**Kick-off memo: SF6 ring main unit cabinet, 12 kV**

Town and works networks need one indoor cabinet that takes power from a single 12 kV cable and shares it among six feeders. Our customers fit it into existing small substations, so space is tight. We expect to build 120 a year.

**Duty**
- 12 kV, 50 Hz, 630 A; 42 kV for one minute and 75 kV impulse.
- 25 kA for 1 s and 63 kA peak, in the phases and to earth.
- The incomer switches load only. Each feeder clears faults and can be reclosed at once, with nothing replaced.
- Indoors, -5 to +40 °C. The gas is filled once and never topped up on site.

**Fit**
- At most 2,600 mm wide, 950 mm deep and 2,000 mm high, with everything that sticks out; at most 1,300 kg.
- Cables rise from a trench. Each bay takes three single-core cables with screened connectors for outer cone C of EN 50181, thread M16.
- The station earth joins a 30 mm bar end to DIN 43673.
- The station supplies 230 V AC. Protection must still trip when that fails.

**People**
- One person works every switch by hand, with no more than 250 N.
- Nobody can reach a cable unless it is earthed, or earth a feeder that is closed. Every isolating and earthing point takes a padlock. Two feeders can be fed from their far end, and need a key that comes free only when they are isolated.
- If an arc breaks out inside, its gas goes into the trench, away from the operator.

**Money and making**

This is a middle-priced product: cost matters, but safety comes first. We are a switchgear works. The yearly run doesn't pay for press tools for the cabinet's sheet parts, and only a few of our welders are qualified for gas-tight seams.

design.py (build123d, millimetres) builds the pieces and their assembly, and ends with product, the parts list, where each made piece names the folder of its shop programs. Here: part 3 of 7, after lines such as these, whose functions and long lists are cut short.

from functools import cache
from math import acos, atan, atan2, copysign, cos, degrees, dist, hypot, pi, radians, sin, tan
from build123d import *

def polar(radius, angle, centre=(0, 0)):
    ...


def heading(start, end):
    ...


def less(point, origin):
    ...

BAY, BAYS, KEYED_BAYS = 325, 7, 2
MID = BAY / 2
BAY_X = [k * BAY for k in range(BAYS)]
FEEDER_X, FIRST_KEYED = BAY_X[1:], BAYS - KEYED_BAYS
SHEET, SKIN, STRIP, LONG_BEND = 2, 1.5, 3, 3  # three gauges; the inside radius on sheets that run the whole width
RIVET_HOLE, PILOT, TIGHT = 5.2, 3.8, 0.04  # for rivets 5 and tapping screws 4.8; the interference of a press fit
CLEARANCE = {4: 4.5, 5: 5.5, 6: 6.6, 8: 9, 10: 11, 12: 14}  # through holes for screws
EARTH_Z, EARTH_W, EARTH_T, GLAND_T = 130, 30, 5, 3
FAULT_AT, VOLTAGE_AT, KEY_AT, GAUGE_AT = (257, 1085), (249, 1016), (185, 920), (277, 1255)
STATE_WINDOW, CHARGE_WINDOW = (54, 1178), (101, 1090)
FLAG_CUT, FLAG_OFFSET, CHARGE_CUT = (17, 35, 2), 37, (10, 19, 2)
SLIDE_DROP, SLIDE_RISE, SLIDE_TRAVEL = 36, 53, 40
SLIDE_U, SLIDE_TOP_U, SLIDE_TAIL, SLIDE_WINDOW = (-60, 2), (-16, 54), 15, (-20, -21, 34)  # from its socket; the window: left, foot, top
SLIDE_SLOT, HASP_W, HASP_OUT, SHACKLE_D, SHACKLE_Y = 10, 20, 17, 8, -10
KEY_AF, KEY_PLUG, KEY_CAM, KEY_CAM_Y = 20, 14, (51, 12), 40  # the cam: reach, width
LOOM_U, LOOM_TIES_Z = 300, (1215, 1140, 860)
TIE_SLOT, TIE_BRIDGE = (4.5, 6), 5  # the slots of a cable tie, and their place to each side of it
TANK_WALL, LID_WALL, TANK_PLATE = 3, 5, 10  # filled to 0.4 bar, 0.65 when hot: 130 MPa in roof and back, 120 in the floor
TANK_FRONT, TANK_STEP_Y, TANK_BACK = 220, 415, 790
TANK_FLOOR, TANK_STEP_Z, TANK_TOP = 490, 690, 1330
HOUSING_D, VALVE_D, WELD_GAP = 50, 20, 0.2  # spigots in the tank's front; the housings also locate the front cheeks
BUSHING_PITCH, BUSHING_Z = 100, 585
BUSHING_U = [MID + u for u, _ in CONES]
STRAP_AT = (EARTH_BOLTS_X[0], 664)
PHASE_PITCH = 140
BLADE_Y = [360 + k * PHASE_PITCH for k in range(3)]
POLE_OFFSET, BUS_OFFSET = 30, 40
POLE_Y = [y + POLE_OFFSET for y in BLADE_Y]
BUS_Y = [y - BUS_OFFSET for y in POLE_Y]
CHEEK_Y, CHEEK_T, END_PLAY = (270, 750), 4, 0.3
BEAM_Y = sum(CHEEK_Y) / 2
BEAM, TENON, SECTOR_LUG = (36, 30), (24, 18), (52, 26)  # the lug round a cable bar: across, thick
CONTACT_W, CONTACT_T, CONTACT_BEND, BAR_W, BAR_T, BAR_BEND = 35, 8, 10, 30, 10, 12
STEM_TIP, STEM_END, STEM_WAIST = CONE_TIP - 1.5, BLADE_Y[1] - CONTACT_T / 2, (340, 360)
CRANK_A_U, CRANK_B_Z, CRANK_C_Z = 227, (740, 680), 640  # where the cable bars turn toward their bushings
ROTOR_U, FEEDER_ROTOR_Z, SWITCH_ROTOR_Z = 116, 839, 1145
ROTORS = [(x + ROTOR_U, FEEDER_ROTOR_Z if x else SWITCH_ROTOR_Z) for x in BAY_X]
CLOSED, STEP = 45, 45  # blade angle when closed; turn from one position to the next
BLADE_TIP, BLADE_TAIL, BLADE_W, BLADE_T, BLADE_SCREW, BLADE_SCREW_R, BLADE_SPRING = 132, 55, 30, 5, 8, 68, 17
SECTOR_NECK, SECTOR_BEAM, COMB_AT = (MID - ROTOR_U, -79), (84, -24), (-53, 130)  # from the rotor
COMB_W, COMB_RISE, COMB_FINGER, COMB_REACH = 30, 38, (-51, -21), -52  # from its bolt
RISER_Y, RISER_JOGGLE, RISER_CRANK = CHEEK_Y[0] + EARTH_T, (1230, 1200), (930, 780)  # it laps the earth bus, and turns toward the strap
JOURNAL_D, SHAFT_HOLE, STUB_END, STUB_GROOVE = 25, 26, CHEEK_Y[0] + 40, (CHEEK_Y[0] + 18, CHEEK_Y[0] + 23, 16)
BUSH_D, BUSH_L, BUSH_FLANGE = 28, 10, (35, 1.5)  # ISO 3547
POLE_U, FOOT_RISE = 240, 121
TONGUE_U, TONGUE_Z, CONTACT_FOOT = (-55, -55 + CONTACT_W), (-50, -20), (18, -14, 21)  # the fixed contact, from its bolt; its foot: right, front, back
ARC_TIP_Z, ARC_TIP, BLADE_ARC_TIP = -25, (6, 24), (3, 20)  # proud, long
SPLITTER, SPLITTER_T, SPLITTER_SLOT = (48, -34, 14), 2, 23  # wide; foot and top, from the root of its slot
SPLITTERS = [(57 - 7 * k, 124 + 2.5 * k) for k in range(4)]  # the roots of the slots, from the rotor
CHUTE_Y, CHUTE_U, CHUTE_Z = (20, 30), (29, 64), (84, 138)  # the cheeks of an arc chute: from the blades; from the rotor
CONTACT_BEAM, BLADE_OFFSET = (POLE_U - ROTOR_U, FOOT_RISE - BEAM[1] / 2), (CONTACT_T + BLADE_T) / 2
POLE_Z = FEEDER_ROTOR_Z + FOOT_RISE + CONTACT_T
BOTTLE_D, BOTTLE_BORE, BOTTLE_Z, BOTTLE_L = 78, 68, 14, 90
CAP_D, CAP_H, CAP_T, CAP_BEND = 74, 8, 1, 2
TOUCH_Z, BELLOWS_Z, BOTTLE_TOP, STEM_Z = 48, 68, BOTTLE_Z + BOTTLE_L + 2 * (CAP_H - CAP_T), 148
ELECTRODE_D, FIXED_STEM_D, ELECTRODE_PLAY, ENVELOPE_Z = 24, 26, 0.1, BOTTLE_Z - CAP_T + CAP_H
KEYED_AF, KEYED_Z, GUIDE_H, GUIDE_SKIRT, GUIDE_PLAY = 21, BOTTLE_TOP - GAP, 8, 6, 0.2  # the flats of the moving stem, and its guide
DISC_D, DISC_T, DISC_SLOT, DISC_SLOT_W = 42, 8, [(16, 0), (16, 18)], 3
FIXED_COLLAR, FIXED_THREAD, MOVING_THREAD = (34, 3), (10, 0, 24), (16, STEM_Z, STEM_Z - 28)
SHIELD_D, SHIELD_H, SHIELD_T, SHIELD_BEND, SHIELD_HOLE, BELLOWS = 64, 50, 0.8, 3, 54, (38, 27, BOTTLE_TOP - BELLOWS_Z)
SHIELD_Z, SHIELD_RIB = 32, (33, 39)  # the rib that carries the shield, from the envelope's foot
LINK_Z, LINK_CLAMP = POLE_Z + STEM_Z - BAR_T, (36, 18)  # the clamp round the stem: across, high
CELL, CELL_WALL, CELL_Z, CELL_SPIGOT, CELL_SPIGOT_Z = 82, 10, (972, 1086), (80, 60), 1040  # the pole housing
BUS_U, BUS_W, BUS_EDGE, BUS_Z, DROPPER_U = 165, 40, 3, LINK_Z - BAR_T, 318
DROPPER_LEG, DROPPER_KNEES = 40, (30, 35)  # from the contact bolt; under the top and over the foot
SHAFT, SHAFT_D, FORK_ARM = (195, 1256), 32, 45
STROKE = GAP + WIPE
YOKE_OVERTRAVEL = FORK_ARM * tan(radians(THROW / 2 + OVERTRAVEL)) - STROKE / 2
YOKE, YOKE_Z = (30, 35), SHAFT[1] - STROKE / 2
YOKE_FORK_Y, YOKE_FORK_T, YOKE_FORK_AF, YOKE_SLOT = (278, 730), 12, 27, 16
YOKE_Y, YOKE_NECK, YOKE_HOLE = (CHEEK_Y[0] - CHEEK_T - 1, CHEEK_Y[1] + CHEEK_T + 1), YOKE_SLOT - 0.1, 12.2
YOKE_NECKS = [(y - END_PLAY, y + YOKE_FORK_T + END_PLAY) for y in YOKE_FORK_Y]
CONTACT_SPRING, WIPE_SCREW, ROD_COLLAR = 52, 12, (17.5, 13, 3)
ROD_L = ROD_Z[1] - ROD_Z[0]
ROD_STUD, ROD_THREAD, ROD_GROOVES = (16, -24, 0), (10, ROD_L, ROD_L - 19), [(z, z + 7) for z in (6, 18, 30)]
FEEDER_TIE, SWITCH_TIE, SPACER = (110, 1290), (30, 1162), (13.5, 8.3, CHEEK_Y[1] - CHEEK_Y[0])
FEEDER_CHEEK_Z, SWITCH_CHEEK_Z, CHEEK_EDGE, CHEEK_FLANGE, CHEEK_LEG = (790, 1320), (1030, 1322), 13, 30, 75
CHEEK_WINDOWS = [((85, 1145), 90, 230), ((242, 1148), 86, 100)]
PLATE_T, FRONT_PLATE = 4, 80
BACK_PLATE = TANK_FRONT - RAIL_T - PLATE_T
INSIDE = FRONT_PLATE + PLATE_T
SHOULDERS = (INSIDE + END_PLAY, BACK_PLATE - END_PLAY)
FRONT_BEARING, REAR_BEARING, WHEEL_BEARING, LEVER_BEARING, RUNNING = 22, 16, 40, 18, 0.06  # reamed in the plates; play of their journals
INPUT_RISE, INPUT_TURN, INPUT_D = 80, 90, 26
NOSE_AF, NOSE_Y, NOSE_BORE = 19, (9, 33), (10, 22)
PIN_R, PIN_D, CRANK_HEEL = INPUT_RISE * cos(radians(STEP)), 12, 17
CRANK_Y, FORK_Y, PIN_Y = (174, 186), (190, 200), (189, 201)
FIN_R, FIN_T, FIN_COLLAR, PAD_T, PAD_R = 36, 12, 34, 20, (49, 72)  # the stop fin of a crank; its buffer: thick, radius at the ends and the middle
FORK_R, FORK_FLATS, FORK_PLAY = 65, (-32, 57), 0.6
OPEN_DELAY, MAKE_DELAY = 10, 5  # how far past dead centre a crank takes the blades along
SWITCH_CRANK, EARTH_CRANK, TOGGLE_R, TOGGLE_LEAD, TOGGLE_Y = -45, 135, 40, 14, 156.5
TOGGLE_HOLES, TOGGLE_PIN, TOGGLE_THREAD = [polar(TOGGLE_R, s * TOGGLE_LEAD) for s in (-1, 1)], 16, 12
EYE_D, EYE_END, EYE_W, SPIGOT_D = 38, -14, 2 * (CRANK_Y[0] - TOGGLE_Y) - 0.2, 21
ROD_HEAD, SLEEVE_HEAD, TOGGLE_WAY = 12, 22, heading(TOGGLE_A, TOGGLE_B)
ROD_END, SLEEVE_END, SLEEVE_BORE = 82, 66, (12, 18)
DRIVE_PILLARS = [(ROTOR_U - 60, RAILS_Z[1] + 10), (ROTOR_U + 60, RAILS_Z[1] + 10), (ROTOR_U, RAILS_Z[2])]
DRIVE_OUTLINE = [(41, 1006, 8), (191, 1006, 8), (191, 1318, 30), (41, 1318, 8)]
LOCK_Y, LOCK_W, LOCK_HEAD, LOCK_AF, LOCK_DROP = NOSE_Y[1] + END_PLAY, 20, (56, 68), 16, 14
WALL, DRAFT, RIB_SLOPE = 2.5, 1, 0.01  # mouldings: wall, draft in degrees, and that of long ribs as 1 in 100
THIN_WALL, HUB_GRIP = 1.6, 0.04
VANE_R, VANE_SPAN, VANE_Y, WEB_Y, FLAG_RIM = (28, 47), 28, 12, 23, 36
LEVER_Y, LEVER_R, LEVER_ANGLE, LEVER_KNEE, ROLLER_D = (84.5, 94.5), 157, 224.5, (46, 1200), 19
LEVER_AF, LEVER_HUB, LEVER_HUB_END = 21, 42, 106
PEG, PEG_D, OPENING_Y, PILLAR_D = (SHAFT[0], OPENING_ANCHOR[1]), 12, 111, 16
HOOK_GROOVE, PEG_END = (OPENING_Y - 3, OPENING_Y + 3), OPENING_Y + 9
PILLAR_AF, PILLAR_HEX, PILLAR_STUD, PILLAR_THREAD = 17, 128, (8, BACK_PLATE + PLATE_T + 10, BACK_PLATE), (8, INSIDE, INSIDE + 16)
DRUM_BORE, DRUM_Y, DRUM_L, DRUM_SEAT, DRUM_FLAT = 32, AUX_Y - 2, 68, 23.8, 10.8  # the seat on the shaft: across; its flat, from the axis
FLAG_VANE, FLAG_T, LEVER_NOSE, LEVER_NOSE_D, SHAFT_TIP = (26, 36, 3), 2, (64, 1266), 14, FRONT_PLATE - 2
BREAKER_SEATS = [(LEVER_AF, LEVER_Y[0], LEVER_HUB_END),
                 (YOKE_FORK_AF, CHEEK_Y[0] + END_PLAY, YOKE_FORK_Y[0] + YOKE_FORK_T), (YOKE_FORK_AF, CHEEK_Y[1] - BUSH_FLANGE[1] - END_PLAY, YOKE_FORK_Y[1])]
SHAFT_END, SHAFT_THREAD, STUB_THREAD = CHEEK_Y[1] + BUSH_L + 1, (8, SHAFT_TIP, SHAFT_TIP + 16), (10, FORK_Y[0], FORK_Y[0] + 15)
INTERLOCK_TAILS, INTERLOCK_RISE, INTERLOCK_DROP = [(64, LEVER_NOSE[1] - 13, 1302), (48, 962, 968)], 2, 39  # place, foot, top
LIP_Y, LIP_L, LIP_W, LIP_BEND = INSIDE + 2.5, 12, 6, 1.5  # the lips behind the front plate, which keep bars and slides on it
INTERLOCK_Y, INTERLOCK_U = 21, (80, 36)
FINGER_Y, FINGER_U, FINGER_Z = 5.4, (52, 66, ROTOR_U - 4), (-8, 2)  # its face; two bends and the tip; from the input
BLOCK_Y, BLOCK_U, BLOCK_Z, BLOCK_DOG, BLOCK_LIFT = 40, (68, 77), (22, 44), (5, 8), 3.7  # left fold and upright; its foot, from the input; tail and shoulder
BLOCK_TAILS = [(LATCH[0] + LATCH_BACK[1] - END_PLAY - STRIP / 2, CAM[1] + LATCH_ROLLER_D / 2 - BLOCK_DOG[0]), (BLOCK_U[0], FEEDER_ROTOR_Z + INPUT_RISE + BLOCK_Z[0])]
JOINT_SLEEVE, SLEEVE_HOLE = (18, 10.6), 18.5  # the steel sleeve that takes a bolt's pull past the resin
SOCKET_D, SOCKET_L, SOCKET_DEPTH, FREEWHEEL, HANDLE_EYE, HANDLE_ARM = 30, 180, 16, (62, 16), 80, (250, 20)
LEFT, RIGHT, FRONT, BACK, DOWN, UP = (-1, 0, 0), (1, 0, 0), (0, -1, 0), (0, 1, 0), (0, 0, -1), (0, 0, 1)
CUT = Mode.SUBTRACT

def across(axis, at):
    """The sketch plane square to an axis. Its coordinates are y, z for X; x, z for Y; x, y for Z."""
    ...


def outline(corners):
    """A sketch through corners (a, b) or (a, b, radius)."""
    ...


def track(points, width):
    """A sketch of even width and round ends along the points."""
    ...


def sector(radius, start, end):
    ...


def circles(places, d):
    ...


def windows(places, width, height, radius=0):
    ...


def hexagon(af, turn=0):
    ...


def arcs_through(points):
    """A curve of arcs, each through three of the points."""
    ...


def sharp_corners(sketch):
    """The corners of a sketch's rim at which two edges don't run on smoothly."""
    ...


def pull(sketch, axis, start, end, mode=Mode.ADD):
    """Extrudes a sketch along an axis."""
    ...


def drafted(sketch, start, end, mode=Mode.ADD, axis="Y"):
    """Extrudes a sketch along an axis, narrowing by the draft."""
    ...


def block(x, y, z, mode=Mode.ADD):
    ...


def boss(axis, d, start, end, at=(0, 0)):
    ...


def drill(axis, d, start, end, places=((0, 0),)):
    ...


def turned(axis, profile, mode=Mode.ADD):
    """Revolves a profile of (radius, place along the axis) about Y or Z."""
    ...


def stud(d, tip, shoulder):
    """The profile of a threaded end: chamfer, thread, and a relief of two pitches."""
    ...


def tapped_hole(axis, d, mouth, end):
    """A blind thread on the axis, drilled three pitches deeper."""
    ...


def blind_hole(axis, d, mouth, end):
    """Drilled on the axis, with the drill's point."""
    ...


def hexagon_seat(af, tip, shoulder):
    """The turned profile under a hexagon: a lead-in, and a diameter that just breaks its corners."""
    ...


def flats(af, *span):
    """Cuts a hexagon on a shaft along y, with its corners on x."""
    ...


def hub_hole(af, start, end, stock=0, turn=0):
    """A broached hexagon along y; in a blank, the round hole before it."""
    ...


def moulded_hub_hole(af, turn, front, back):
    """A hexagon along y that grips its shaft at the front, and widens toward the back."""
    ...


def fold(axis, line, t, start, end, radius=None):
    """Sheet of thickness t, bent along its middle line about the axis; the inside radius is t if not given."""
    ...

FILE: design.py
# ================================================================ three-position switches
def cheek_blank(feeder, front):
    """An end plate of a switch, folded to a channel. The front one sits on the shaft housings and stiffens the tank's front, to which its flanges are welded.
    The rear one finds its place on the shafts; then the feet of its two legs are welded to the tank's floor."""
    rotor_z, (low, high) = (FEEDER_ROTOR_Z, FEEDER_CHEEK_Z) if feeder else (SWITCH_ROTOR_Z, SWITCH_CHEEK_Z)
    rotor, m, floor = [(ROTOR_U, rotor_z)], CHEEK_T / 2, TANK_FLOOR + TANK_WALL
    flange, foot = (TANK_FRONT + TANK_WALL - CHEEK_Y[0] + CHEEK_T, TANK_STEP_Z + 2 * TANK_WALL) if front else (CHEEK_FLANGE, floor)
    fold("Z", [(CHEEK_EDGE, flange), (CHEEK_EDGE, m), (BAY - CHEEK_EDGE, m), (BAY - CHEEK_EDGE, flange)], CHEEK_T, foot, high)
    if front:
        drill("Y", CLEARANCE[10], 0, CHEEK_T, about(rotor, COMB_AT))
        drill("Y", HOUSING_D + WELD_GAP, 0, CHEEK_T, rotor + [SHAFT] * feeder)
    else:
        pull(outline([(CHEEK_LEG, floor), (CHEEK_LEG, low, 20), (BAY - CHEEK_LEG, low, 20), (BAY - CHEEK_LEG, floor)]), "Y", 0, CHEEK_T, CUT)
        relief, ankle = CHEEK_EDGE + 2 * CHEEK_T, floor + 3 * CHEEK_T
        block((relief, BAY - relief), (0, CHEEK_T), (floor, ankle), CUT)
        for span in ((relief + CHEEK_T, CHEEK_LEG), (BAY - CHEEK_LEG, BAY - relief - CHEEK_T)):
            fold("X", [(m, ankle), (m, floor + m), (CHEEK_FLANGE, floor + m)], CHEEK_T, *span)
        pull(windows(about(about(rotor, COMB_AT), (0, COMB_RISE)), COMB_W + 0.4, CONTACT_T + 0.4), "Y", 0, CHEEK_T, CUT)
        drill("Y", JOURNAL_D + 0.3, 0, CHEEK_T, rotor)
    pull(windows(about(rotor, SECTOR_BEAM, *[CONTACT_BEAM] * (not feeder)), TENON[0] + 0.3, TENON[1] + 0.3), "Y", 0, CHEEK_T, CUT)
    if feeder:
        drill("Y", BUSH_D, 0, CHEEK_T, [SHAFT])
        pull(windows([(POLE_U, CELL_SPIGOT_Z)], CELL_SPIGOT[0] + 0.3, CELL_SPIGOT[1] + 0.3, 4), "Y", 0, CHEEK_T, CUT)
        side, under, over = YOKE[0] / 2 + 0.2, YOKE[1] / 2 + YOKE_OVERTRAVEL + 0.3, YOKE[1] / 2 + STROKE + 2
        block((POLE_U - side, POLE_U + side), (0, CHEEK_T), (YOKE_Z - under, YOKE_Z + over), CUT)
        for place, width, height in CHEEK_WINDOWS:
            pull(windows([place], width, height, 20), "Y", 0, CHEEK_T, CUT)


@cache
def make_switch_front_cheek():
    with BuildPart() as part:
        cheek_blank(feeder=False, front=True)
    return part.part


@cache
def make_switch_rear_cheek():
    with BuildPart() as part:
        cheek_blank(feeder=False, front=False)
    return part.part


@cache
def make_breaker_front_cheek():
    with BuildPart() as part:
        cheek_blank(feeder=True, front=True)
    return part.part


@cache
def make_breaker_rear_cheek():
    with BuildPart() as part:
        cheek_blank(feeder=True, front=False)
    return part.part


@cache
def make_cheek_spacer():
    outer, bore, length = SPACER
    with BuildPart() as part:
        boss("Y", outer, 0, length)
        drill("Y", bore, 0, length)
    return part.part


def tenons(section):
    """A tenon with a lead-in for each cheek."""
    half = CHEEK_Y[1] - BEAM_Y
    for side, way in ((-1, FRONT), (1, BACK)):
        pull(section, "Y", *sorted((side * half, side * (half + CHEEK_T))))
        extrude(across("Y", side * (half + CHEEK_T)) * section, amount=2, dir=way, taper=30)


def beam_blank():
    """An insulating beam with a tenon for each cheek and a rib between the phases."""
    half = CHEEK_Y[1] - BEAM_Y
    pull(windows([(0, 0)], *BEAM, 3), "Y", -half, half)
    tenons(windows([(0, 0)], *TENON, 2))
    for y in POLE_Y[:2]:
        rib = y + PHASE_PITCH / 2 - BEAM_Y
        pull(windows([(0, 0)], BEAM[0] + 12, BEAM[1] + 12, 8), "Y", rib - 3, rib + 3)


@cache
def make_contact_beam():
    """Carries the fixed contacts of the load-break switch and, before each, two grooved cheeks for the splitter plates of its arc chute."""
    (left, foot), (right, top) = (less(corner, CONTACT_BEAM) for corner in zip(CHUTE_U, CHUTE_Z))
    (wide, under, _), arm = SPLITTER, BEAM[1] / 2 - 3
    cheek = outline([(0, -arm), (0, arm), (right, arm, 2), (right, top, 3), (left, top, 3), (left, foot, 3), (right, foot, 10)])
    with BuildPart() as part:
        beam_blank()
        for y in (y - BEAM_Y for y in BLADE_Y):
            for side in (-1, 1):
                pull(cheek, "Y", *sorted(y + side * out for out in CHUTE_Y))
            for u, z in (less(root, CONTACT_BEAM) for root in SPLITTERS):
                pull(windows([(u, y)], SPLITTER_T + 0.2, wide + 0.2), "Z", z + under, top, CUT)
        drill("Z", SLEEVE_HOLE, -BEAM[1] / 2, BEAM[1] / 2, [(0, y - BEAM_Y) for y in POLE_Y])
    return part.part


@cache
def make_splitter_plate():
    """The blades pass through its slot. The iron draws the arc up into the notch, where the plates cut it into five and cool it."""
    (wide, foot, top), slot = SPLITTER, SPLITTER_SLOT / 2
    half = [(4, 0, 2), (slot, 0, 2), (slot, foot, 4), (wide / 2, foot, 1), (wide / 2, top, 8)]
    with BuildPart() as part:
        pull(outline([(0, 7, 1), *half, *[(-y, z, r) for y, z, r in half[::-1]]]), "X", -SPLITTER_T / 2, SPLITTER_T / 2)
    return part.part


@cache
def make_pole_housing():
    """Two deep walls span from cheek to cheek, with a cell for each interrupter between them and a bracket for each busbar.
    The contact springs put 10 MPa on them."""
    half, outer, (low, high), floor = CHEEK_Y[1] - BEAM_Y, CELL + 2 * CELL_WALL, CELL_Z, POLE_Z - CONTACT_T
    cells, bolts = [(0, y - BEAM_Y) for y in POLE_Y], [(BUS_U - POLE_U, y - BEAM_Y) for y in BUS_Y]
    with BuildSketch() as plan:
        RectangleRounded(outer, 2 * half, 4)
        Rectangle(CELL, 2 * (half - CELL_WALL), mode=CUT)
        with Locations(*cells):
            Rectangle(outer, outer)
            Rectangle(CELL, CELL, mode=CUT)
        fillet([v for v in plan.vertices() if abs(v.X) < CELL / 2 + 1], 4)
    with BuildPart() as part:
        pull(plan.sketch, "Z", low, high)
        pull(windows(about(cells, (5, 0)), BEAM[0] + 10, outer, 3), "Z", floor - BEAM[1], low)
        pull(windows(cells, CELL, CELL), "Z", floor, low, CUT)
        for u, y in bolts:
            pull(outline([(-outer / 2, y - 18), (-outer / 2, y + 18), (u - 18, y + 18, 8), (u - 18, y - 18, 8)]), "Z", BUS_Z - BEAM[1], BUS_Z)
        tenons(windows([(0, CELL_SPIGOT_Z)], *CELL_SPIGOT, 4))
        block((-outer / 2, outer / 2), (-half, CELL_WALL + 6 - half), (low, low + 16), CUT)  # way for the earth bus
        drill("Z", SLEEVE_HOLE, floor - BEAM[1], BUS_Z, cells + bolts)
    return part.part


def cast_in_bars(rotor_z):
    """The three cable bars of a bay, as they lie in their sector beam."""
    return [Pos(-ROTOR_U - SECTOR_BEAM[0], -BEAM_Y, -rotor_z - SECTOR_BEAM[1]) * make_cable_bar(phase, rotor_z) for phase in range(3)]


@cache
def make_sector_beam(rotor_z):
    """Its lugs are cast round the necks of the cable bars."""
    neck, (d, t) = less(SECTOR_NECK, SECTOR_BEAM), SECTOR_LUG
    with BuildPart() as part:
        beam_blank()
        for y in BLADE_Y:
            pull(track([(0, -4), neck], 28) + circles([neck], d), "Y", y - t / 2 - BEAM_Y, y + t / 2 - BEAM_Y)
        add(cast_in_bars(rotor_z), mode=CUT)
    return part.part


def sealed_journal(start, stock):
    """The profile of the ground journal under needle bearing and seal, with a lead-in for the seal's lips."""
    r = JOURNAL_D / 2
    return [(r - 0.6, start), (r + stock, start + 4 * (0.6 + stock)), (r + stock, CHEEK_Y[0] + END_PLAY)]


@cache
def make_rotor_stub(stock=0):
    """Hexagon and groove key it in the resin of the rotor. A screw in its end draws the fork on."""
    root, (front, back, core) = CHEEK_Y[0] + END_PLAY, STUB_GROOVE
    with BuildPart() as part:
        turned("Y", [(0, FORK_Y[0]), *hexagon_seat(NOSE_AF, *FORK_Y), *sealed_journal(FORK_Y[1], stock), *hexagon_seat(NOSE_AF, STUB_END, root)[::-1], (0, STUB_END)])
        turned("Y", [(core / 2, front), (core, front), (core, back), (core / 2, back)], CUT)
        flats(NOSE_AF + TIGHT, *FORK_Y)
        flats(NOSE_AF, root, STUB_END)
        tapped_hole("Y", *STUB_THREAD)
    return part.part


@cache
def make_rotor():
    """The insulating shaft, blades along +x. The paddle between each pair of blades keeps their gap."""
    web, journal, end = CONTACT_T / 2 - 0.3, JOURNAL_D / 2, CHEEK_Y[1] + CHEEK_T + 1
    with BuildPart() as part:
        boss("Y", 44, CHEEK_Y[0] + END_PLAY, CHEEK_Y[1] - END_PLAY)
        turned("Y", [(0, CHEEK_Y[1] - END_PLAY), (journal, CHEEK_Y[1] - END_PLAY), (journal, end), (journal - 1.5, end + 3), (0, end + 3)])
        for y in BLADE_Y:
            boss("Y", 56, y - 20, y + 20)
            pull(track([(0, 0), (BLADE_SCREW_R + 4, 0)], 26), "Y", y - web, y + web)
            for side in (-1, 1):
                block((-30, 30), sorted((y + side * web, y + side * (web + BLADE_T + 0.8))), (-BLADE_W / 2 - 0.2, BLADE_W / 2 + 0.2), CUT)
            drill("Y", CLEARANCE[BLADE_SCREW], y - web, y + web, [(BLADE_SCREW_R, 0)])
        for y in BLADE_Y[:2]:
            boss("Y", 60, y + PHASE_PITCH / 2 - 3, y + PHASE_PITCH / 2 + 3)
        add(make_rotor_stub(), mode=CUT)
    return part.part


def blade_blank(hole):
    """Round-edged bar, so that the blades ride onto the contacts."""
    pull(windows([(0, 0)], BLADE_T, BLADE_W, 2), "X", -BLADE_TAIL + 2, BLADE_TIP - 1)
    drill("Y", hole, -BLADE_T, BLADE_T, [(BLADE_SCREW_R, 0)])


@cache
def make_front_blade():
    with BuildPart() as part:
        blade_blank(6)
    return part.part


@cache
def make_rear_blade():
    with BuildPart() as part:
        blade_blank(BLADE_SCREW + 0.5)
    return part.part


@cache
def make_fixed_contact():
    half, (left, right), (tip, root), (end, front, back) = CONTACT_T / 2, TONGUE_U, TONGUE_Z, CONTACT_FOOT
    with BuildPart() as part:
        fold("X", [(-POLE_OFFSET, root), (-POLE_OFFSET, half), (0, half)], CONTACT_T, left, right, CONTACT_BEND)
        pull(outline([(left, root), (left, tip, 12), (right, tip, 12), (right, root)]), "Y", -POLE_OFFSET - half, half - POLE_OFFSET)
        pull(outline([(left, front), (end, front, 10), (end, back, 10), (left, back, 10)]), "Z", 0, CONTACT_T)
        drill("Z", CLEARANCE[10], 0, CONTACT_T)
    return part.part


@cache
def make_arc_tip():
    half, (deep, high) = CONTACT_T / 2, ARC_TIP
    with BuildPart() as part:
        pull(outline([(0, -half), (0, half), (-deep, half, 2), (-deep, -half, 2)]), "Z", -high / 2, high / 2)
    return part.part


@cache
def make_blade_tip():
    """Brazed on the trailing edge of a rear blade of the load-break switch; it parts last, and takes the arc's root."""
    (proud, length), end, edge, half = BLADE_ARC_TIP, BLADE_TIP - 1, -BLADE_W / 2, BLADE_T / 2
    with BuildPart() as part:
        pull(outline([(-half, edge + 0.4), (half, edge + 0.4), (half, edge - proud, 1), (-half, edge - proud, 1)]), "X", end - length, end)
        add(make_rear_blade(), mode=CUT)
    return part.part


@cache
def make_earthing_comb():
    """A bar with a finger for each pair of blades; its leg is bolted onto the earth bus, its end lies in the rear cheek."""
    half, m, (left, right) = COMB_W / 2, CONTACT_T / 2, COMB_FINGER
    with BuildPart() as part:
        fold("X", [(RISER_Y + m, -15), (RISER_Y + m, COMB_RISE), (CHEEK_Y[1] + 2 * CHEEK_T, COMB_RISE)], CONTACT_T, -half, half, BAR_BEND)
        for y in BLADE_Y:
            block((left, -half), (y - 20 - COMB_W, y - 20), (COMB_RISE - m, COMB_RISE + m))
            fold("X", [(y - 20, COMB_RISE), (y, COMB_RISE), (y, 0)], CONTACT_T, left, right, BAR_BEND)
            pull(outline([(left, 0), (left, COMB_REACH, 8), (right, COMB_REACH, 8), (right, 0)]), "Y", y - m, y + m)
        drill("Y", 10, RISER_Y, RISER_Y + CONTACT_T)
    return part.part


@cache
def make_earth_bus():
    """Joins the earthing combs inside the tank."""
    combs = [(x + ROTOR_U + COMB_AT[0], 0) for x in BAY_X]
    with BuildPart() as part:
        block((combs[0][0] - EARTH_W / 2, combs[-1][0] + EARTH_W / 2), (0, EARTH_T), (-EARTH_W / 2, EARTH_W / 2))
        drill("Y", CLEARANCE[10], 0, EARTH_T, combs[1:])
    return part.part


@cache
def make_earth_riser():
    """From the comb of the load-break switch across the earth bus, and out through the tank's step."""
    (u, top), = about(ROTORS[:1], COMB_AT)
    (upper, lower), m, half = RISER_CRANK, EARTH_T / 2, EARTH_W / 2
    with BuildPart() as part:
        fold("X", [(RISER_Y - m, top + half), (RISER_Y - m, RISER_JOGGLE[0]), (RISER_Y + m, RISER_JOGGLE[1]), (RISER_Y + m, upper)], EARTH_T, u - half, u + half)
        pull(track([(u, upper), (STRAP_AT[0], lower), STRAP_AT], EARTH_W), "Y", RISER_Y, RISER_Y + EARTH_T)
        drill("Y", CLEARANCE[10], CHEEK_Y[0], RISER_Y + EARTH_T, [(u, top), STRAP_AT])
    return part.part

@cache
def make_cable_bar(phase, rotor_z):
    """From a bushing up to the sector on which the tails of the blades stay in all three positions."""
    y, end, half = BLADE_Y[phase], BLADE_Y[1], CONTACT_W / 2
    top, knee, stem = (MID, rotor_z + SECTOR_NECK[1]), (MID, FEEDER_ROTOR_Z + SECTOR_NECK[1]), (BUSHING_U[phase], BUSHING_Z)
    neck = [(ROTOR_U + 14, rotor_z - 40), top] + [knee] * (top != knee)
    plane, end_plane = (y - CONTACT_T / 2, y + CONTACT_T / 2), (STEM_END, STEM_END + CONTACT_T)
    with BuildPart() as part:
        pull(Pos(ROTOR_U, rotor_z) * sector(BLADE_TAIL + 3, 200, 340), "Y", *plane)
        if phase == 0:
            pull(track(neck + [(MID + 20, knee[1])], CONTACT_W), "Y", *plane)
            fold("Z", [(MID + 10, y), (CRANK_A_U, y), (CRANK_A_U, end), (stem[0], end)], CONTACT_T, knee[1] - half, knee[1] + half, CONTACT_BEND)
            pull(track([(stem[0], knee[1]), stem], CONTACT_W), "Y", *end_plane)
        elif phase == 1:
            pull(track(neck + [(MID, CRANK_B_Z[0]), (stem[0], CRANK_B_Z[1]), stem], CONTACT_W), "Y", *plane)
        else:
            pull(track(neck + [(MID, CRANK_B_Z[0] - 20)], CONTACT_W), "Y", *plane)
            fold("X", [(y, CRANK_B_Z[0]), (y, CRANK_C_Z), (end, CRANK_C_Z), (end, BUSHING_Z)], CONTACT_T, MID - half, MID + half, CONTACT_BEND)
            boss("Y", CONTACT_W, *end_plane, stem)
        drill("Y", 64, *plane, [(ROTOR_U, rotor_z)])
        drill("Y", CLEARANCE[10], *end_plane, [stem])
    return part.part


@cache
def make_dropper():
    """From a fixed contact of the load-break switch down to its busbar."""
    half, low, reach = BAR_W / 2, LINK_Z - (SWITCH_ROTOR_Z + FOOT_RISE + CONTACT_T), DROPPER_U - POLE_U
    m, leg, upper, lower = BAR_T / 2, DROPPER_LEG, -DROPPER_KNEES[0], low + DROPPER_KNEES[1]
    with BuildPart() as part:
        fold("Y", [(0, m), (leg, m), (leg, upper)], BAR_T, -half, half, BAR_BEND)
        pull(outline([(-half, upper), (half, upper), (half - BUS_OFFSET, lower), (-half - BUS_OFFSET, lower)]), "X", leg - m, leg + m)
        fold("Y", [(leg, lower), (leg, low + m), (reach, low + m)], BAR_T, -half - BUS_OFFSET, half - BUS_OFFSET, BAR_BEND)
        boss("Z", BAR_W, 0, BAR_T)
        boss("Z", BAR_W, low, low + BAR_T, (reach, -BUS_OFFSET))
        drill("Z", 10, 0, BAR_T)
        drill("Z", CLEARANCE[10], low, low + BAR_T, [(reach, -BUS_OFFSET)])
    return part.part


@cache
def make_busbar():
    with BuildPart() as part:
        pull(windows([(0, BAR_T / 2)], BUS_W, BAR_T, BUS_EDGE), "X", DROPPER_U - 18, BAY_X[-1] + BUS_U + 22)
        drill("Z", CLEARANCE[10], 0, BAR_T, [(x + BUS_U, 0) for x in FEEDER_X])
        drill("Z", 10, 0, BAR_T, [(DROPPER_U, 0)])
    return part.part


# ================================================================ vacuum breaker poles
@cache
def make_envelope(stock=0):
    """The vapour shield is brazed to the rib in its bore, and so floats between the two contacts."""
    r, bore, rib, (low, high) = BOTTLE_D / 2, BOTTLE_BORE / 2, (SHIELD_D + ELECTRODE_PLAY) / 2 - stock, SHIELD_RIB
    with BuildPart() as part:
        turned("Z", [(bore, -stock), (r, -stock), (r, BOTTLE_L + stock), (bore, BOTTLE_L + stock), (bore, high + 3), (rib, high), (rib, low), (bore, low - 3)])
    return part.part


def cup(d, height, t, bend, hole):
    r = d / 2
    turned("Z", [(hole / 2, 0), (r, 0, bend + t), (r, height), (r - t, height), (r - t, t, bend), (hole / 2, t)])


@cache
def make_interrupter_flange():
    """A thin cup of an alloy that shrinks as the ceramic does; only its edge is brazed to the envelope."""
    with BuildPart() as part:
        cup(CAP_D, CAP_H, CAP_T, CAP_BEND, FIXED_STEM_D + ELECTRODE_PLAY)
    return part.part


@cache
def make_vapour_shield():
    with BuildPart() as part:
        cup(SHIELD_D, SHIELD_H, SHIELD_T, SHIELD_BEND, SHIELD_HOLE)
    return part.part


def contact_slots(low, high):
    """Skew slots, whose field drives the arc round the rim."""
    for k in range(4):
        pull(Rot(0, 0, 90 * k) * track(DISC_SLOT, DISC_SLOT_W), "Z", low, high, CUT)


@cache
def make_fixed_electrode(slotted=True):  # stem and contact disc in one
    back, stem, collar, neck = TOUCH_Z - DISC_T, FIXED_STEM_D / 2, FIXED_COLLAR[0] / 2, BOTTLE_Z + FIXED_COLLAR[1]
    with BuildPart() as part:
        turned("Z", [(0, 0), (stem, 0), (stem, BOTTLE_Z), (collar, BOTTLE_Z), (collar, neck), (stem, neck), (stem, back),
                     (DISC_D / 2 - 1, back), (DISC_D / 2, back + 1), (DISC_D / 2, TOUCH_Z, 2), (0, TOUCH_Z)])
        if slotted:
            contact_slots(back, TOUCH_Z)
        tapped_hole("Z", *FIXED_THREAD)
    return part.part


@cache
def make_moving_electrode(slotted=True):  # stem and contact disc in one
    back, neck, stem, collar = TOUCH_Z + DISC_T, ELECTRODE_D / 2, (ELECTRODE_D - ELECTRODE_PLAY) / 2, BELLOWS[0] / 2
    with BuildPart() as part:
        turned("Z", [(0, TOUCH_Z), (DISC_D / 2, TOUCH_Z, 2), (DISC_D / 2, back - 1), (DISC_D / 2 - 1, back), (neck, back), (neck, BELLOWS_Z - 3), (collar, BELLOWS_Z - 3),
                     (collar, BELLOWS_Z), (stem, BELLOWS_Z), (stem, STEM_Z - 0.5), (stem - 0.5, STEM_Z), (0, STEM_Z)])
        if slotted:
            contact_slots(TOUCH_Z, back)
            pull(windows([(0, s * KEYED_AF) for s in (-1, 1)], ELECTRODE_D, KEYED_AF), "Z", KEYED_Z, STEM_Z, CUT)
        tapped_hole("Z", *MOVING_THREAD)
    return part.part


LINK_SPAN = hypot(POLE_U - BUS_U, BUS_OFFSET)
LINK_TURN = heading((POLE_U, 0), (BUS_U, -BUS_OFFSET))


def keyed_stem(play=0):
    """The section of the moving stem between its flats."""
    return circles([(0, 0)], ELECTRODE_D - ELECTRODE_PLAY + play) & windows([(0, 0)], 2 * ELECTRODE_D, KEYED_AF + play)


@cache
def make_stem_guide():
    """Three caps on bowed straps. Each is centred on its interrupter's cup and keyed in the square cell;
    its hub guides the moving stem by the flats, so that no twist or side pull reaches the bellows."""
    side, cells, bore = CELL - 0.4, [(0, y - POLE_Y[1]) for y in POLE_Y], CAP_D + 0.2
    with BuildPart() as cap:
        pull(windows([(0, 0)], side, side, 5), "Z", 0, WALL)
        drafted(circles([(0, 0)], bore + 2 * WALL), 0, -GUIDE_SKIRT, axis="Z")
        drafted(circles([(0, 0)], bore), -GUIDE_SKIRT, 0, CUT, "Z")
        for k in range(4):
            drafted(Rot(0, 0, 90 * k) * windows([(side / 2 - WALL / 2, s * 28) for s in (-1, 1)], WALL, 12), 0, -GUIDE_SKIRT, axis="Z")
        drafted(circles([(0, 0)], ELECTRODE_D + 2 * WALL), WALL, GUIDE_H, axis="Z")
        pull(Rot(0, 0, LINK_TURN) * keyed_stem(GUIDE_PLAY), "Z", 0, GUIDE_H, CUT)
    with BuildPart() as part:
        with Locations(*cells):
            add(cap.part)
        for _, y in cells[:2]:
            pull(track([(15, y + side / 2 - 1), (32, y + PHASE_PITCH / 2), (15, y + PHASE_PITCH - side / 2 + 1)], 4), "Z", 0, WALL)
    return part.part


@cache
def make_flexible_link():
    """Its slit clamp is drawn shut round the moving stem by a steel bolt M8 with a conical washer."""
    (d, high), z, middle = LINK_CLAMP, BAR_T / 2, LINK_SPAN / 2
    low, bolt = BAR_T - high, (-d / 2 - 7, BAR_T - high / 2)
    with BuildPart() as part:
        fold("Y", [(0, z), (middle - 18, z), (middle + 2, z + 20), (middle + 22, z), (LINK_SPAN, z)], BAR_T, -BAR_W / 2, BAR_W / 2, 5)
        boss("Z", BAR_W, 0, BAR_T, (LINK_SPAN, 0))
        boss("Z", d, low, BAR_T)
        block((bolt[0] - 9, 0), (-9, 9), (low, BAR_T))
        block((bolt[0] - 9, 0), (-1, 1), (low, BAR_T), CUT)
        boss("Y", 8, -9, 19, bolt)
        boss("Y", 16, -11, -9, bolt)
        for span in ((-16.3, -11), (9, 15.8)):
            pull(Pos(*bolt) * hexagon(13, 30), "Y", *span)
        pull(keyed_stem(), "Z", low, BAR_T, CUT)
        drill("Z", 10, 0, BAR_T, [(LINK_SPAN, 0)])
    return part.part


@cache
def make_drive_rod():
    """The grooves lengthen the creepage path; the collar on top centres the contact spring. It is turned to set the wipe, and clamps nothing."""
    outer, inner, top = ROD_COLLAR[0] / 2, ROD_COLLAR[1] / 2, ROD_L + ROD_COLLAR[2]
    grooves = [corner for low, high in ROD_GROOVES for corner in ((15, low), (10, low), (10, high), (15, high))]
    with BuildPart() as part:
        turned("Z", [(0, ROD_STUD[1]), *stud(*ROD_STUD), (15, 0), *grooves, (15, ROD_L), (outer, ROD_L), (outer, top), (inner, top), (inner, ROD_L), (0, ROD_L)])
        tapped_hole("Z", *ROD_THREAD)
    return part.part


@cache
def make_yoke():
    with BuildPart() as part:
        pull(windows([(0, 0)], *YOKE), "Y", *YOKE_Y)
        for front, back in YOKE_NECKS:
            turned("Y", [(YOKE_NECK / 2, front), (YOKE[0], front), (YOKE[0], back), (YOKE_NECK / 2, back)], CUT)
        drill("Z", YOKE_HOLE, -YOKE[1], YOKE[1], [(0, y) for y in POLE_Y])
    return part.part


@cache
def make_yoke_fork(stock=0):
    """With stock, it is the blank as cut from plate."""
    tip = FORK_ARM + 10
    with BuildPart() as part:
        pull(outline([(-24, -24, 23), (12, -24, 20), (tip, -18, 4), (tip, 18, 4), (12, 24, 20), (-24, 24, 23)]), "Y", 0, YOKE_FORK_T)
        pull(track([(FORK_ARM - 1, 0), (tip + YOKE_SLOT, 0)], YOKE_SLOT - 2 * stock), "Y", 0, YOKE_FORK_T, CUT)
        hub_hole(YOKE_FORK_AF, 0, YOKE_FORK_T, stock)
    return part.part


@cache
def make_breaker_shaft(stock=0):
    """From the front: journal, seat of the main lever, seat with a flat for the auxiliary switch, sealed journal, and a seat for each fork.
    A screw in its end draws the main lever on."""
    lever, front, rear = (hexagon_seat(*seat) for seat in BREAKER_SEATS)
    journal, tail, end = (LEVER_BEARING - RUNNING) / 2 + stock, (JOURNAL_D - RUNNING) / 2, SHAFT_END
    with BuildPart() as part:
        turned("Y", [(0, SHAFT_TIP), (journal - stock - 1, SHAFT_TIP), (journal, SHAFT_TIP + 1 + stock), (journal, LEVER_Y[0]), *lever[:-1], *sealed_journal(DRUM_Y + DRUM_L, stock),
                     *front, (SHAFT_D / 2, front[-1][1]), (SHAFT_D / 2, rear[-1][1]), *rear[::-1], (tail, rear[0][1]), (tail, end - 0.8), (tail - 0.8, end), (0, end)])
        for af, *span in BREAKER_SEATS:
            flats(af + TIGHT, *span)
        block((-DRUM_SEAT, DRUM_SEAT), (LEVER_HUB_END, DRUM_Y + DRUM_L), (DRUM_FLAT, DRUM_SEAT), CUT)
        tapped_hole("Y", *SHAFT_THREAD)
    return part.part


@cache
def make_rear_bush():
    bore, r, rim, front = JOURNAL_D / 2, BUSH_D / 2, BUSH_FLANGE[0] / 2, -BUSH_FLANGE[1]
    with BuildPart() as part:
        turned("Y", [(bore, front), (rim, front), (rim, 0), (r, 0), (r, BUSH_L), (bore, BUSH_L)])
    return part.part


# ================================================================ three-position drives
def plate_blank(corners, pillars):
    pull(outline(corners), "Y", 0, PLATE_T)
    drill("Y", CLEARANCE[8], 0, PLATE_T, pillars)  # a plate centres itself on its shafts before the pillars are tightened


def tie_slots(places):
    """A bridge for a cable tie at each place."""
    pull(windows([(u, z + s * TIE_BRIDGE) for u, z in places for s in (-1, 1)], *TIE_SLOT[::-1], 2), "Y", 0, PLATE_T, CUT)


def back_plate_features(rotor_z, arms):
    """The rear bearings of a three-position drive, and arms to which the loom is tied."""
    drill("Y", SHAFT_HOLE, 0, PLATE_T, [(ROTOR_U, rotor_z)])
    drill("Y", REAR_BEARING, 0, PLATE_T, [(ROTOR_U, rotor_z + s * INPUT_RISE) for s in (-1, 1)])
    for z in arms:
        pull(track([(ROTOR_U + 72, z), (LOOM_U + 6, z)], 16), "Y", 0, PLATE_T)
        pull(windows([(LOOM_U + s * TIE_BRIDGE, z) for s in (-1, 1)], *TIE_SLOT, 2), "Y", 0, PLATE_T, CUT)


def front_plate_features(rotor_z):
    """The front bearings of a three-position drive, and the guides of its padlock slides; past the end of its travel, each has a gate for the slide's lip."""
    inputs, guide, gate = [(ROTOR_U, rotor_z + s * INPUT_RISE) for s in (-1, 1)], SLIDE_TRAVEL + SLIDE_TAIL + LIP_W + 2, LIP_W + 1
    drill("Y", FRONT_BEARING, 0, PLATE_T, inputs)
    pull(windows(about(inputs, (SLIDE_TOP_U[0] + guide / 2, SLIDE_RISE)), guide, STRIP + 0.3), "Y", 0, PLATE_T, CUT)
    pull(windows(about(inputs, (SLIDE_TOP_U[0] + guide - gate / 2, SLIDE_RISE + LIP_L / 2)), gate, LIP_L + 1), "Y", 0, PLATE_T, CUT)


@cache
def make_drive_back_plate():
    with BuildPart() as part:
        plate_blank(DRIVE_OUTLINE, DRIVE_PILLARS)
        back_plate_features(SWITCH_ROTOR_Z, LOOM_TIES_Z[:2])
    return part.part


@cache
def make_drive_front_plate():
    with BuildPart() as part:
        plate_blank(DRIVE_OUTLINE, DRIVE_PILLARS)
        front_plate_features(SWITCH_ROTOR_Z)
    return part.part


def hook_groove(d, at=(0, 0)):
    """Seats a hook of the opening spring."""
    drill("Y", d, *HOOK_GROOVE, [at])
    boss("Y", d - 2, *HOOK_GROOVE, at)


@cache
def make_pillar():
    """Its round end can take a hook of the opening spring."""
    r = PILLAR_D / 2
    with BuildPart() as part:
        turned("Y", [(0, INSIDE), (r - 0.5, INSIDE), (r, INSIDE + 1), (r, PILLAR_HEX), (0, PILLAR_HEX)])
        pull(hexagon(PILLAR_AF, 30), "Y", PILLAR_HEX, BACK_PLATE)
        turned("Y", [(0, PILLAR_STUD[1]), *stud(*PILLAR_STUD), (0, BACK_PLATE)])
        hook_groove(PILLAR_D)
        tapped_hole("Y", *PILLAR_THREAD)
    return part.part


def input_shaft_blank(collar, stock=0):
    """The hexagon for the lever, and a journal with its shoulder for each plate; the rear collar begins at y = collar."""
    (first, second), end, body = SHOULDERS, BACK_PLATE + PLATE_T, INPUT_D / 2
    front, rear = ((d - RUNNING) / 2 for d in (FRONT_BEARING, REAR_BEARING))
    turned("Y", [(0, NOSE_Y[0]), *hexagon_seat(NOSE_AF, *NOSE_Y), (front + stock, NOSE_Y[1]), (front + stock, first), (body, first), (body, collar), (11, collar),
                 (11, second), (rear + stock, second), (rear + stock, end - 0.5 - stock), (rear - 0.5, end), (0, end)])
    flats(NOSE_AF + TIGHT, *NOSE_Y)
    if not stock:
        blind_hole("Y", NOSE_BORE[0], NOSE_Y[0], NOSE_BORE[1])


@cache
def make_input_crank(stock=0):
    """The crank pin points along +x, the stop fin away from it; the toggle spring takes one or the other of the tapped holes. With stock, it is the casting."""
    with BuildPart() as part:
        input_shaft_blank(CRANK_Y[1], stock)
        pull(outline([(-CRANK_HEEL, -16, 14), (46, -21, 10), (PIN_R + 10, -7, 6), (PIN_R + 10, 7, 6), (46, 21, 10), (-CRANK_HEEL, 16, 14)]), "Y", *CRANK_Y)
        boss("Y", PIN_D + 3, CRANK_Y[1], PIN_Y[0], (PIN_R, 0))
        roots = [e for e in part.edges().filter_by(GeomType.CIRCLE).filter_by_position(Axis.Y, *CRANK_Y) if e.is_closed]
        fillet(roots, 1)
        boss("Y", PIN_D + 2 * stock, *PIN_Y, (PIN_R, 0))
        collar = INSIDE + PAD_T + 2 * END_PLAY
        boss("Y", FIN_COLLAR, collar, collar + PLATE_T)
        pull(windows([(-FIN_R / 2, 0)], FIN_R, FIN_T, 3), "Y", SHOULDERS[0] + 1, collar + PLATE_T)
        lock_flats = windows([(s * LOCK_AF, 0) for s in (-1, 1)], LOCK_AF, INPUT_D)  # upright when the cable is earthed
        pull(Rot(0, 0, INPUT_TURN - EARTH_CRANK) * lock_flats, "Y", NOSE_Y[1], LOCK_Y + PLATE_T + 2, CUT)
        if not stock:
            drill("Y", TOGGLE_THREAD, *CRANK_Y, TOGGLE_HOLES)
    return part.part


@cache
def make_crank_buffer():
    """Polyurethane of 60 Shore D, bonded to the back of the front plate. The fin of each crank swings in a pocket, whose ends are its stops:
    they take the 10 J left at the end of a stroke in about 5 degrees, at 18 MPa."""
    (end, middle), half = PAD_R, INPUT_TURN / 2
    lean, apex = 90 - degrees(acos((middle - end) / INPUT_RISE)), (-FIN_T / 2 / sin(radians(half)), 0)
    with BuildSketch() as pocket:
        add(outline([apex, *(polar(3 * FIN_R, side * half, apex) for side in (-1, 1))]))
        Circle(FIN_R + 1, mode=Mode.INTERSECT)
        Circle(INPUT_D / 2 + 0.4)
        fillet(sharp_corners(pocket.sketch_local), 3)
    with BuildSketch() as plan:
        Circle(middle)
        for side in (-1, 1):
            centre = (0, side * INPUT_RISE)
            flank = [polar(middle, side * lean), polar(end, side * lean, centre)]
            add([circles([centre], 2 * end), outline([*flank, *[(-u, z) for u, z in flank[::-1]]][::side])])
        for side in (-1, 1):
            add(Pos(0, side * INPUT_RISE) * Rot(0, 0, side * 90) * pocket.sketch, mode=CUT)
        add(windows([(15, SLIDE_RISE + 5 - INPUT_RISE)], 70, LIP_L + 8, 4), mode=CUT)  # way for the tail of the lower padlock slide
    with BuildPart() as part:
        pull(plan.sketch, "Y", INSIDE, INSIDE + PAD_T)
    return part.part


def fork_flank(angle, side, delay, reach, steps=12):
    """Points of one side of a gap, from the hub outward. The pin meets it delay degrees past dead centre; the blades start and end at rest."""
    def centre(share):
        pin = polar(PIN_R, 180 - delay - (INPUT_TURN / 2 - delay) * share, (INPUT_RISE, 0))
        turn = STEP * (1 - cos(pi * max(share, 0))) / 2
        return polar(hypot(*pin), angle + side * (heading((0, 0), pin) - turn))

    if not delay:
        return [polar(reach, angle + side * way, centre(0)) for way in (180, 135, 90)]
    free = -delay / (INPUT_TURN / 2 - delay)
    return [polar(reach, heading(centre(s - 0.001), centre(s + 0.001)) + side * 90, centre(s)) for s in (free, free / 2, *(k / steps for k in range(steps + 1)))]


@cache
def make_rotor_fork(stock=0):
    """Blades along +x. A crank winds the toggle spring with its pin free in a gap. The hollow flanks let it pass dead centre
    before it meets the fork, so that the spring alone opens, closes and earths; the hand only takes the earth off."""
    reach = PIN_D / 2 + FORK_PLAY - stock
    with BuildPart() as part:
        with BuildSketch(mode=Mode.PRIVATE) as plan:
            Circle(FORK_R)
            with Locations((0, sum(FORK_FLATS) / 2)):
                Rectangle(3 * FORK_R, FORK_FLATS[1] - FORK_FLATS[0], mode=Mode.INTERSECT)
            for gap in (((0, -1, MAKE_DELAY), (STEP, 1, OPEN_DELAY)), ((180 - STEP, -1, 0), (180, 1, MAKE_DELAY))):
                with BuildLine():
                    first, second = (fork_flank(*side, reach) for side in gap)
                    for flank in (first, second):
                        arcs_through(flank)
                    CenterArc((0, 0), hypot(*first[0]), gap[0][0], STEP)
                    Polyline(first[-1], polar(INPUT_RISE, gap[0][0], first[-1]), polar(INPUT_RISE, gap[1][0], second[-1]), second[-1])
                make_face(mode=CUT)
        pull(plan.sketch, "Y", *FORK_Y)
        hub_hole(NOSE_AF, *FORK_Y, stock)
    return part.part


def toggle_eye(seat, milled):
    """The head of either half of the spring guide, along z, with its flats and its pin hole along y."""
    r, half = EYE_D / 2, EYE_W / 2
    turned("Z", [(0, EYE_END), (r - 2, EYE_END), (r, EYE_END + 2), (r, seat), (0, seat)])
    if milled:
        pull(windows([(0, s * (half + 2)) for s in (-1, 1)], EYE_D, 4), "Z", EYE_END, seat, CUT)
        drill("Y", TOGGLE_PIN, -half, half)


@cache
def make_toggle_rod(milled=True):
    spigot, stem = SPIGOT_D / 2, SLEEVE_BORE[0] / 2 - 0.1
    with BuildPart() as part:
        toggle_eye(ROD_HEAD, milled)
        turned("Z", [(0, ROD_HEAD), (spigot, ROD_HEAD), (spigot, 25), (stem, 28), (stem, ROD_END - 1), (stem - 1, ROD_END), (0, ROD_END)])
    return part.part


@cache
def make_toggle_sleeve(milled=True):
    spigot, (bore, floor) = SPIGOT_D / 2, SLEEVE_BORE
    with BuildPart() as part:
        toggle_eye(SLEEVE_HEAD, milled)
        turned("Z", [(0, SLEEVE_HEAD), (spigot, SLEEVE_HEAD), (spigot, SLEEVE_END - 2), (spigot - 1, SLEEVE_END), (0, SLEEVE_END)])
        blind_hole("Z", bore, SLEEVE_END, floor)
    return part.part


def make_position_flag():
    """The hollow vane leaves its window only in the last degrees of the input's turn, which the fork allows only once the blades have gone over.
    The rim of the hub keeps the lock bar on."""
    (inner, outer), floor, back = VANE_R, WEB_Y + WALL, NOSE_Y[1]
    window = [(0, FLAG_OFFSET)]
    with BuildSketch() as vane:
        add(sector(outer, -VANE_SPAN, INPUT_TURN - 15))
        add(windows(window, FLAG_CUT[1] + 1, 2 * FLAG_OFFSET), mode=CUT)
        Circle(inner, mode=CUT)
        fillet(sharp_corners(vane.sketch_local), WALL + 1.5)
    with BuildPart() as part:
        drafted(circles([(0, 0)], FLAG_RIM), WEB_Y, back)
        pull(sector(outer + 0.5, -VANE_SPAN - 1, INPUT_TURN - 15) - windows(window, FLAG_CUT[1], 2 * FLAG_OFFSET - 24), "Y", WEB_Y, floor)
        drafted(vane.sketch, WEB_Y, VANE_Y)
        drafted(offset(vane.sketch, -WALL, mode=Mode.PRIVATE), floor, VANE_Y + WALL, CUT)
        drafted(circles([(0, 0)], FLAG_RIM - 2 * THIN_WALL), back, floor, CUT)
        drafted(offset(hexagon(NOSE_AF, SWITCH_CRANK), THIN_WALL, mode=Mode.PRIVATE), floor, NOSE_Y[1])
        moulded_hub_hole(NOSE_AF, SWITCH_CRANK, WEB_Y, NOSE_Y[1])
    return part.part


@cache
def make_padlock_slide():
    """Its lug runs in the panel's slot, its tail in the front plate, with a lip behind it.
    When it is shut, a padlock holds it to the hasp, or the cam of a key lock stands in its top."""
    y, m, (left, right), (edge, sill, top), foot = SKIN + 1.8, STRIP / 2, SLIDE_U, SLIDE_WINDOW, 6 - SLIDE_DROP
    lug, (start, end), head = m + 0.1 - SLIDE_DROP - SLIDE_SLOT / 2, SLIDE_TOP_U, SLIDE_RISE - 2 * STRIP
    catch = KEY_AT[0] - ROTOR_U - SLIDE_TRAVEL + KEY_CAM[1] / 2 + 0.5
    with BuildPart() as part:
        fold("X", [(y, top), (y, SLIDE_RISE), (FRONT_PLATE - END_PLAY, SLIDE_RISE)], STRIP, start, end)
        block((start, start + SLIDE_TAIL), (FRONT_PLATE - END_PLAY, LIP_Y - m - LIP_BEND), (SLIDE_RISE - m, SLIDE_RISE + m))
        fold("X", [(FRONT_PLATE, SLIDE_RISE), (LIP_Y, SLIDE_RISE), (LIP_Y, SLIDE_RISE + LIP_L)], STRIP, start + SLIDE_TAIL - LIP_W, start + SLIDE_TAIL, LIP_BEND)
        block((catch - SLIDE_TRAVEL, catch), (KEY_CAM_Y - 1, KEY_CAM_Y + STRIP + 1), (SLIDE_RISE - m, SLIDE_RISE + m), CUT)
        pull(outline([(start, top), (start, head), (left, head, 3), (left, foot, 3), (right, foot), (right, sill, 2), (edge, sill, 2), (edge, top)]), "Y", y - m, y + m)
        fold("X", [(y, foot + 2), (y, lug), (-HASP_OUT, lug)], STRIP, right - SLIDE_TRAVEL, right)
        drill("Z", SHACKLE_D, lug - m, lug + m, [(right - SLIDE_TRAVEL / 2, SHACKLE_Y)])
    return part.part


def tail_lip(u, z, bent):
    """The end of a tail. It goes through the front plate straight, and is then bent over to the left."""
    m = STRIP / 2
    if bent:
        fold("Z", [(u, FRONT_PLATE), (u, LIP_Y), (u - LIP_L, LIP_Y)], STRIP, *z, LIP_BEND)
    else:
        block((u - m, u + m), (FRONT_PLATE, LIP_Y + LIP_L - (2 - pi / 2) * (LIP_BEND + m)), z)


@cache
def make_interlock_bar(bent=True):
    """Its forked upper tail straddles the nose of the main lever, which drives it both ways; it carries the breaker's flag.
    While the breaker is closed, its finger lies before the end of the switch input, and the lever can't go on."""
    y, m, (head, foot), socket = INTERLOCK_Y, STRIP / 2, INTERLOCK_U, FEEDER_ROTOR_Z + INPUT_RISE
    (fork, _, crown), (wide, high, _), jaw = INTERLOCK_TAILS[0], FLAG_VANE, LEVER_NOSE_D / 2
    left, sill = less(STATE_WINDOW, (wide / 2, high / 2))
    with BuildPart() as part:
        pull(track([(head, crown - 6), (head, 1060), (foot, 1016), (foot, socket)], 12), "Y", y - m, y + m)
        block((left, head), (y - m, y + m), (sill, sill + high + INTERLOCK_DROP))  # seat of the flag, and over it the field that shows when the breaker is open
        fold("Z", [(foot, y), *zip(FINGER_U, (y, FINGER_Y + m, FINGER_Y + m))], STRIP, socket + FINGER_Z[0], socket + FINGER_Z[1])
        fold("X", [(y, socket), (y, socket - 16), (SKIN + END_PLAY, socket - 16)], STRIP, foot - 6, foot + 6, 1.5)
        for root, (u, low, top) in zip(INTERLOCK_U, INTERLOCK_TAILS):
            fold("Z", [(root, y), (u, y), (u, FRONT_PLATE - END_PLAY)], STRIP, top - 40, top, 1.5)
            block((u - m, u + m), (FRONT_PLATE - END_PLAY, LIP_Y - m - LIP_BEND), (low, top))
            tail_lip(u, (top - LIP_W, top), bent)
        block((fork - m, fork + m), (FRONT_PLATE, LEVER_Y[1]), (LEVER_NOSE[1] - jaw - LIP_W, LEVER_NOSE[1] + jaw + LIP_W))
        block((fork - m, fork + m), (INSIDE, LEVER_Y[1]), (LEVER_NOSE[1] - jaw - 0.15, LEVER_NOSE[1] + jaw + 0.15), CUT)
    return part.part


@cache
def make_closing_block(bent=True):
    """The lever lifts it by its ramp on the way onto the switch input. Its dog then stands behind the closing latch, and neither button nor coil can close the breaker."""
    ((dog, under), (left, _)), upright, socket = BLOCK_TAILS, BLOCK_U[1], FEEDER_ROTOR_Z + INPUT_RISE
    (low, high), (tail, shoulder), rim = (socket + z for z in BLOCK_Z), BLOCK_DOG, socket + SOCKET_D / 2
    m, top, toe, back = STRIP / 2, under + tail, rim - BLOCK_LIFT, FRONT_PLATE - END_PLAY
    with BuildPart() as part:
        fold("Z", [(left, back), (left, BLOCK_Y), (ROTOR_U, BLOCK_Y), (ROTOR_U, FINGER_Y)], STRIP, low, high, 1.5)
        pull(outline([(FINGER_Y, low), (FINGER_Y, rim + 0.5), (FINGER_Y + 7, toe), (FINGER_Y + 10, toe), (WEB_Y - 1, low)]), "X", ROTOR_U - m, ROTOR_U + m)
        block((upright - 5, upright + 5), (BLOCK_Y - m, BLOCK_Y + m), (high, top))
        fold("Z", [(left, SKIN + END_PLAY), (left, BLOCK_Y), (dog, BLOCK_Y), (dog, back)], STRIP, top - shoulder, top, 1.5)
        for u, z in BLOCK_TAILS:
            block((u - m, u + m), (back, FRONT_PLATE), (z, z + tail))
            tail_lip(u, (z, z + tail), bent)
    return part.part
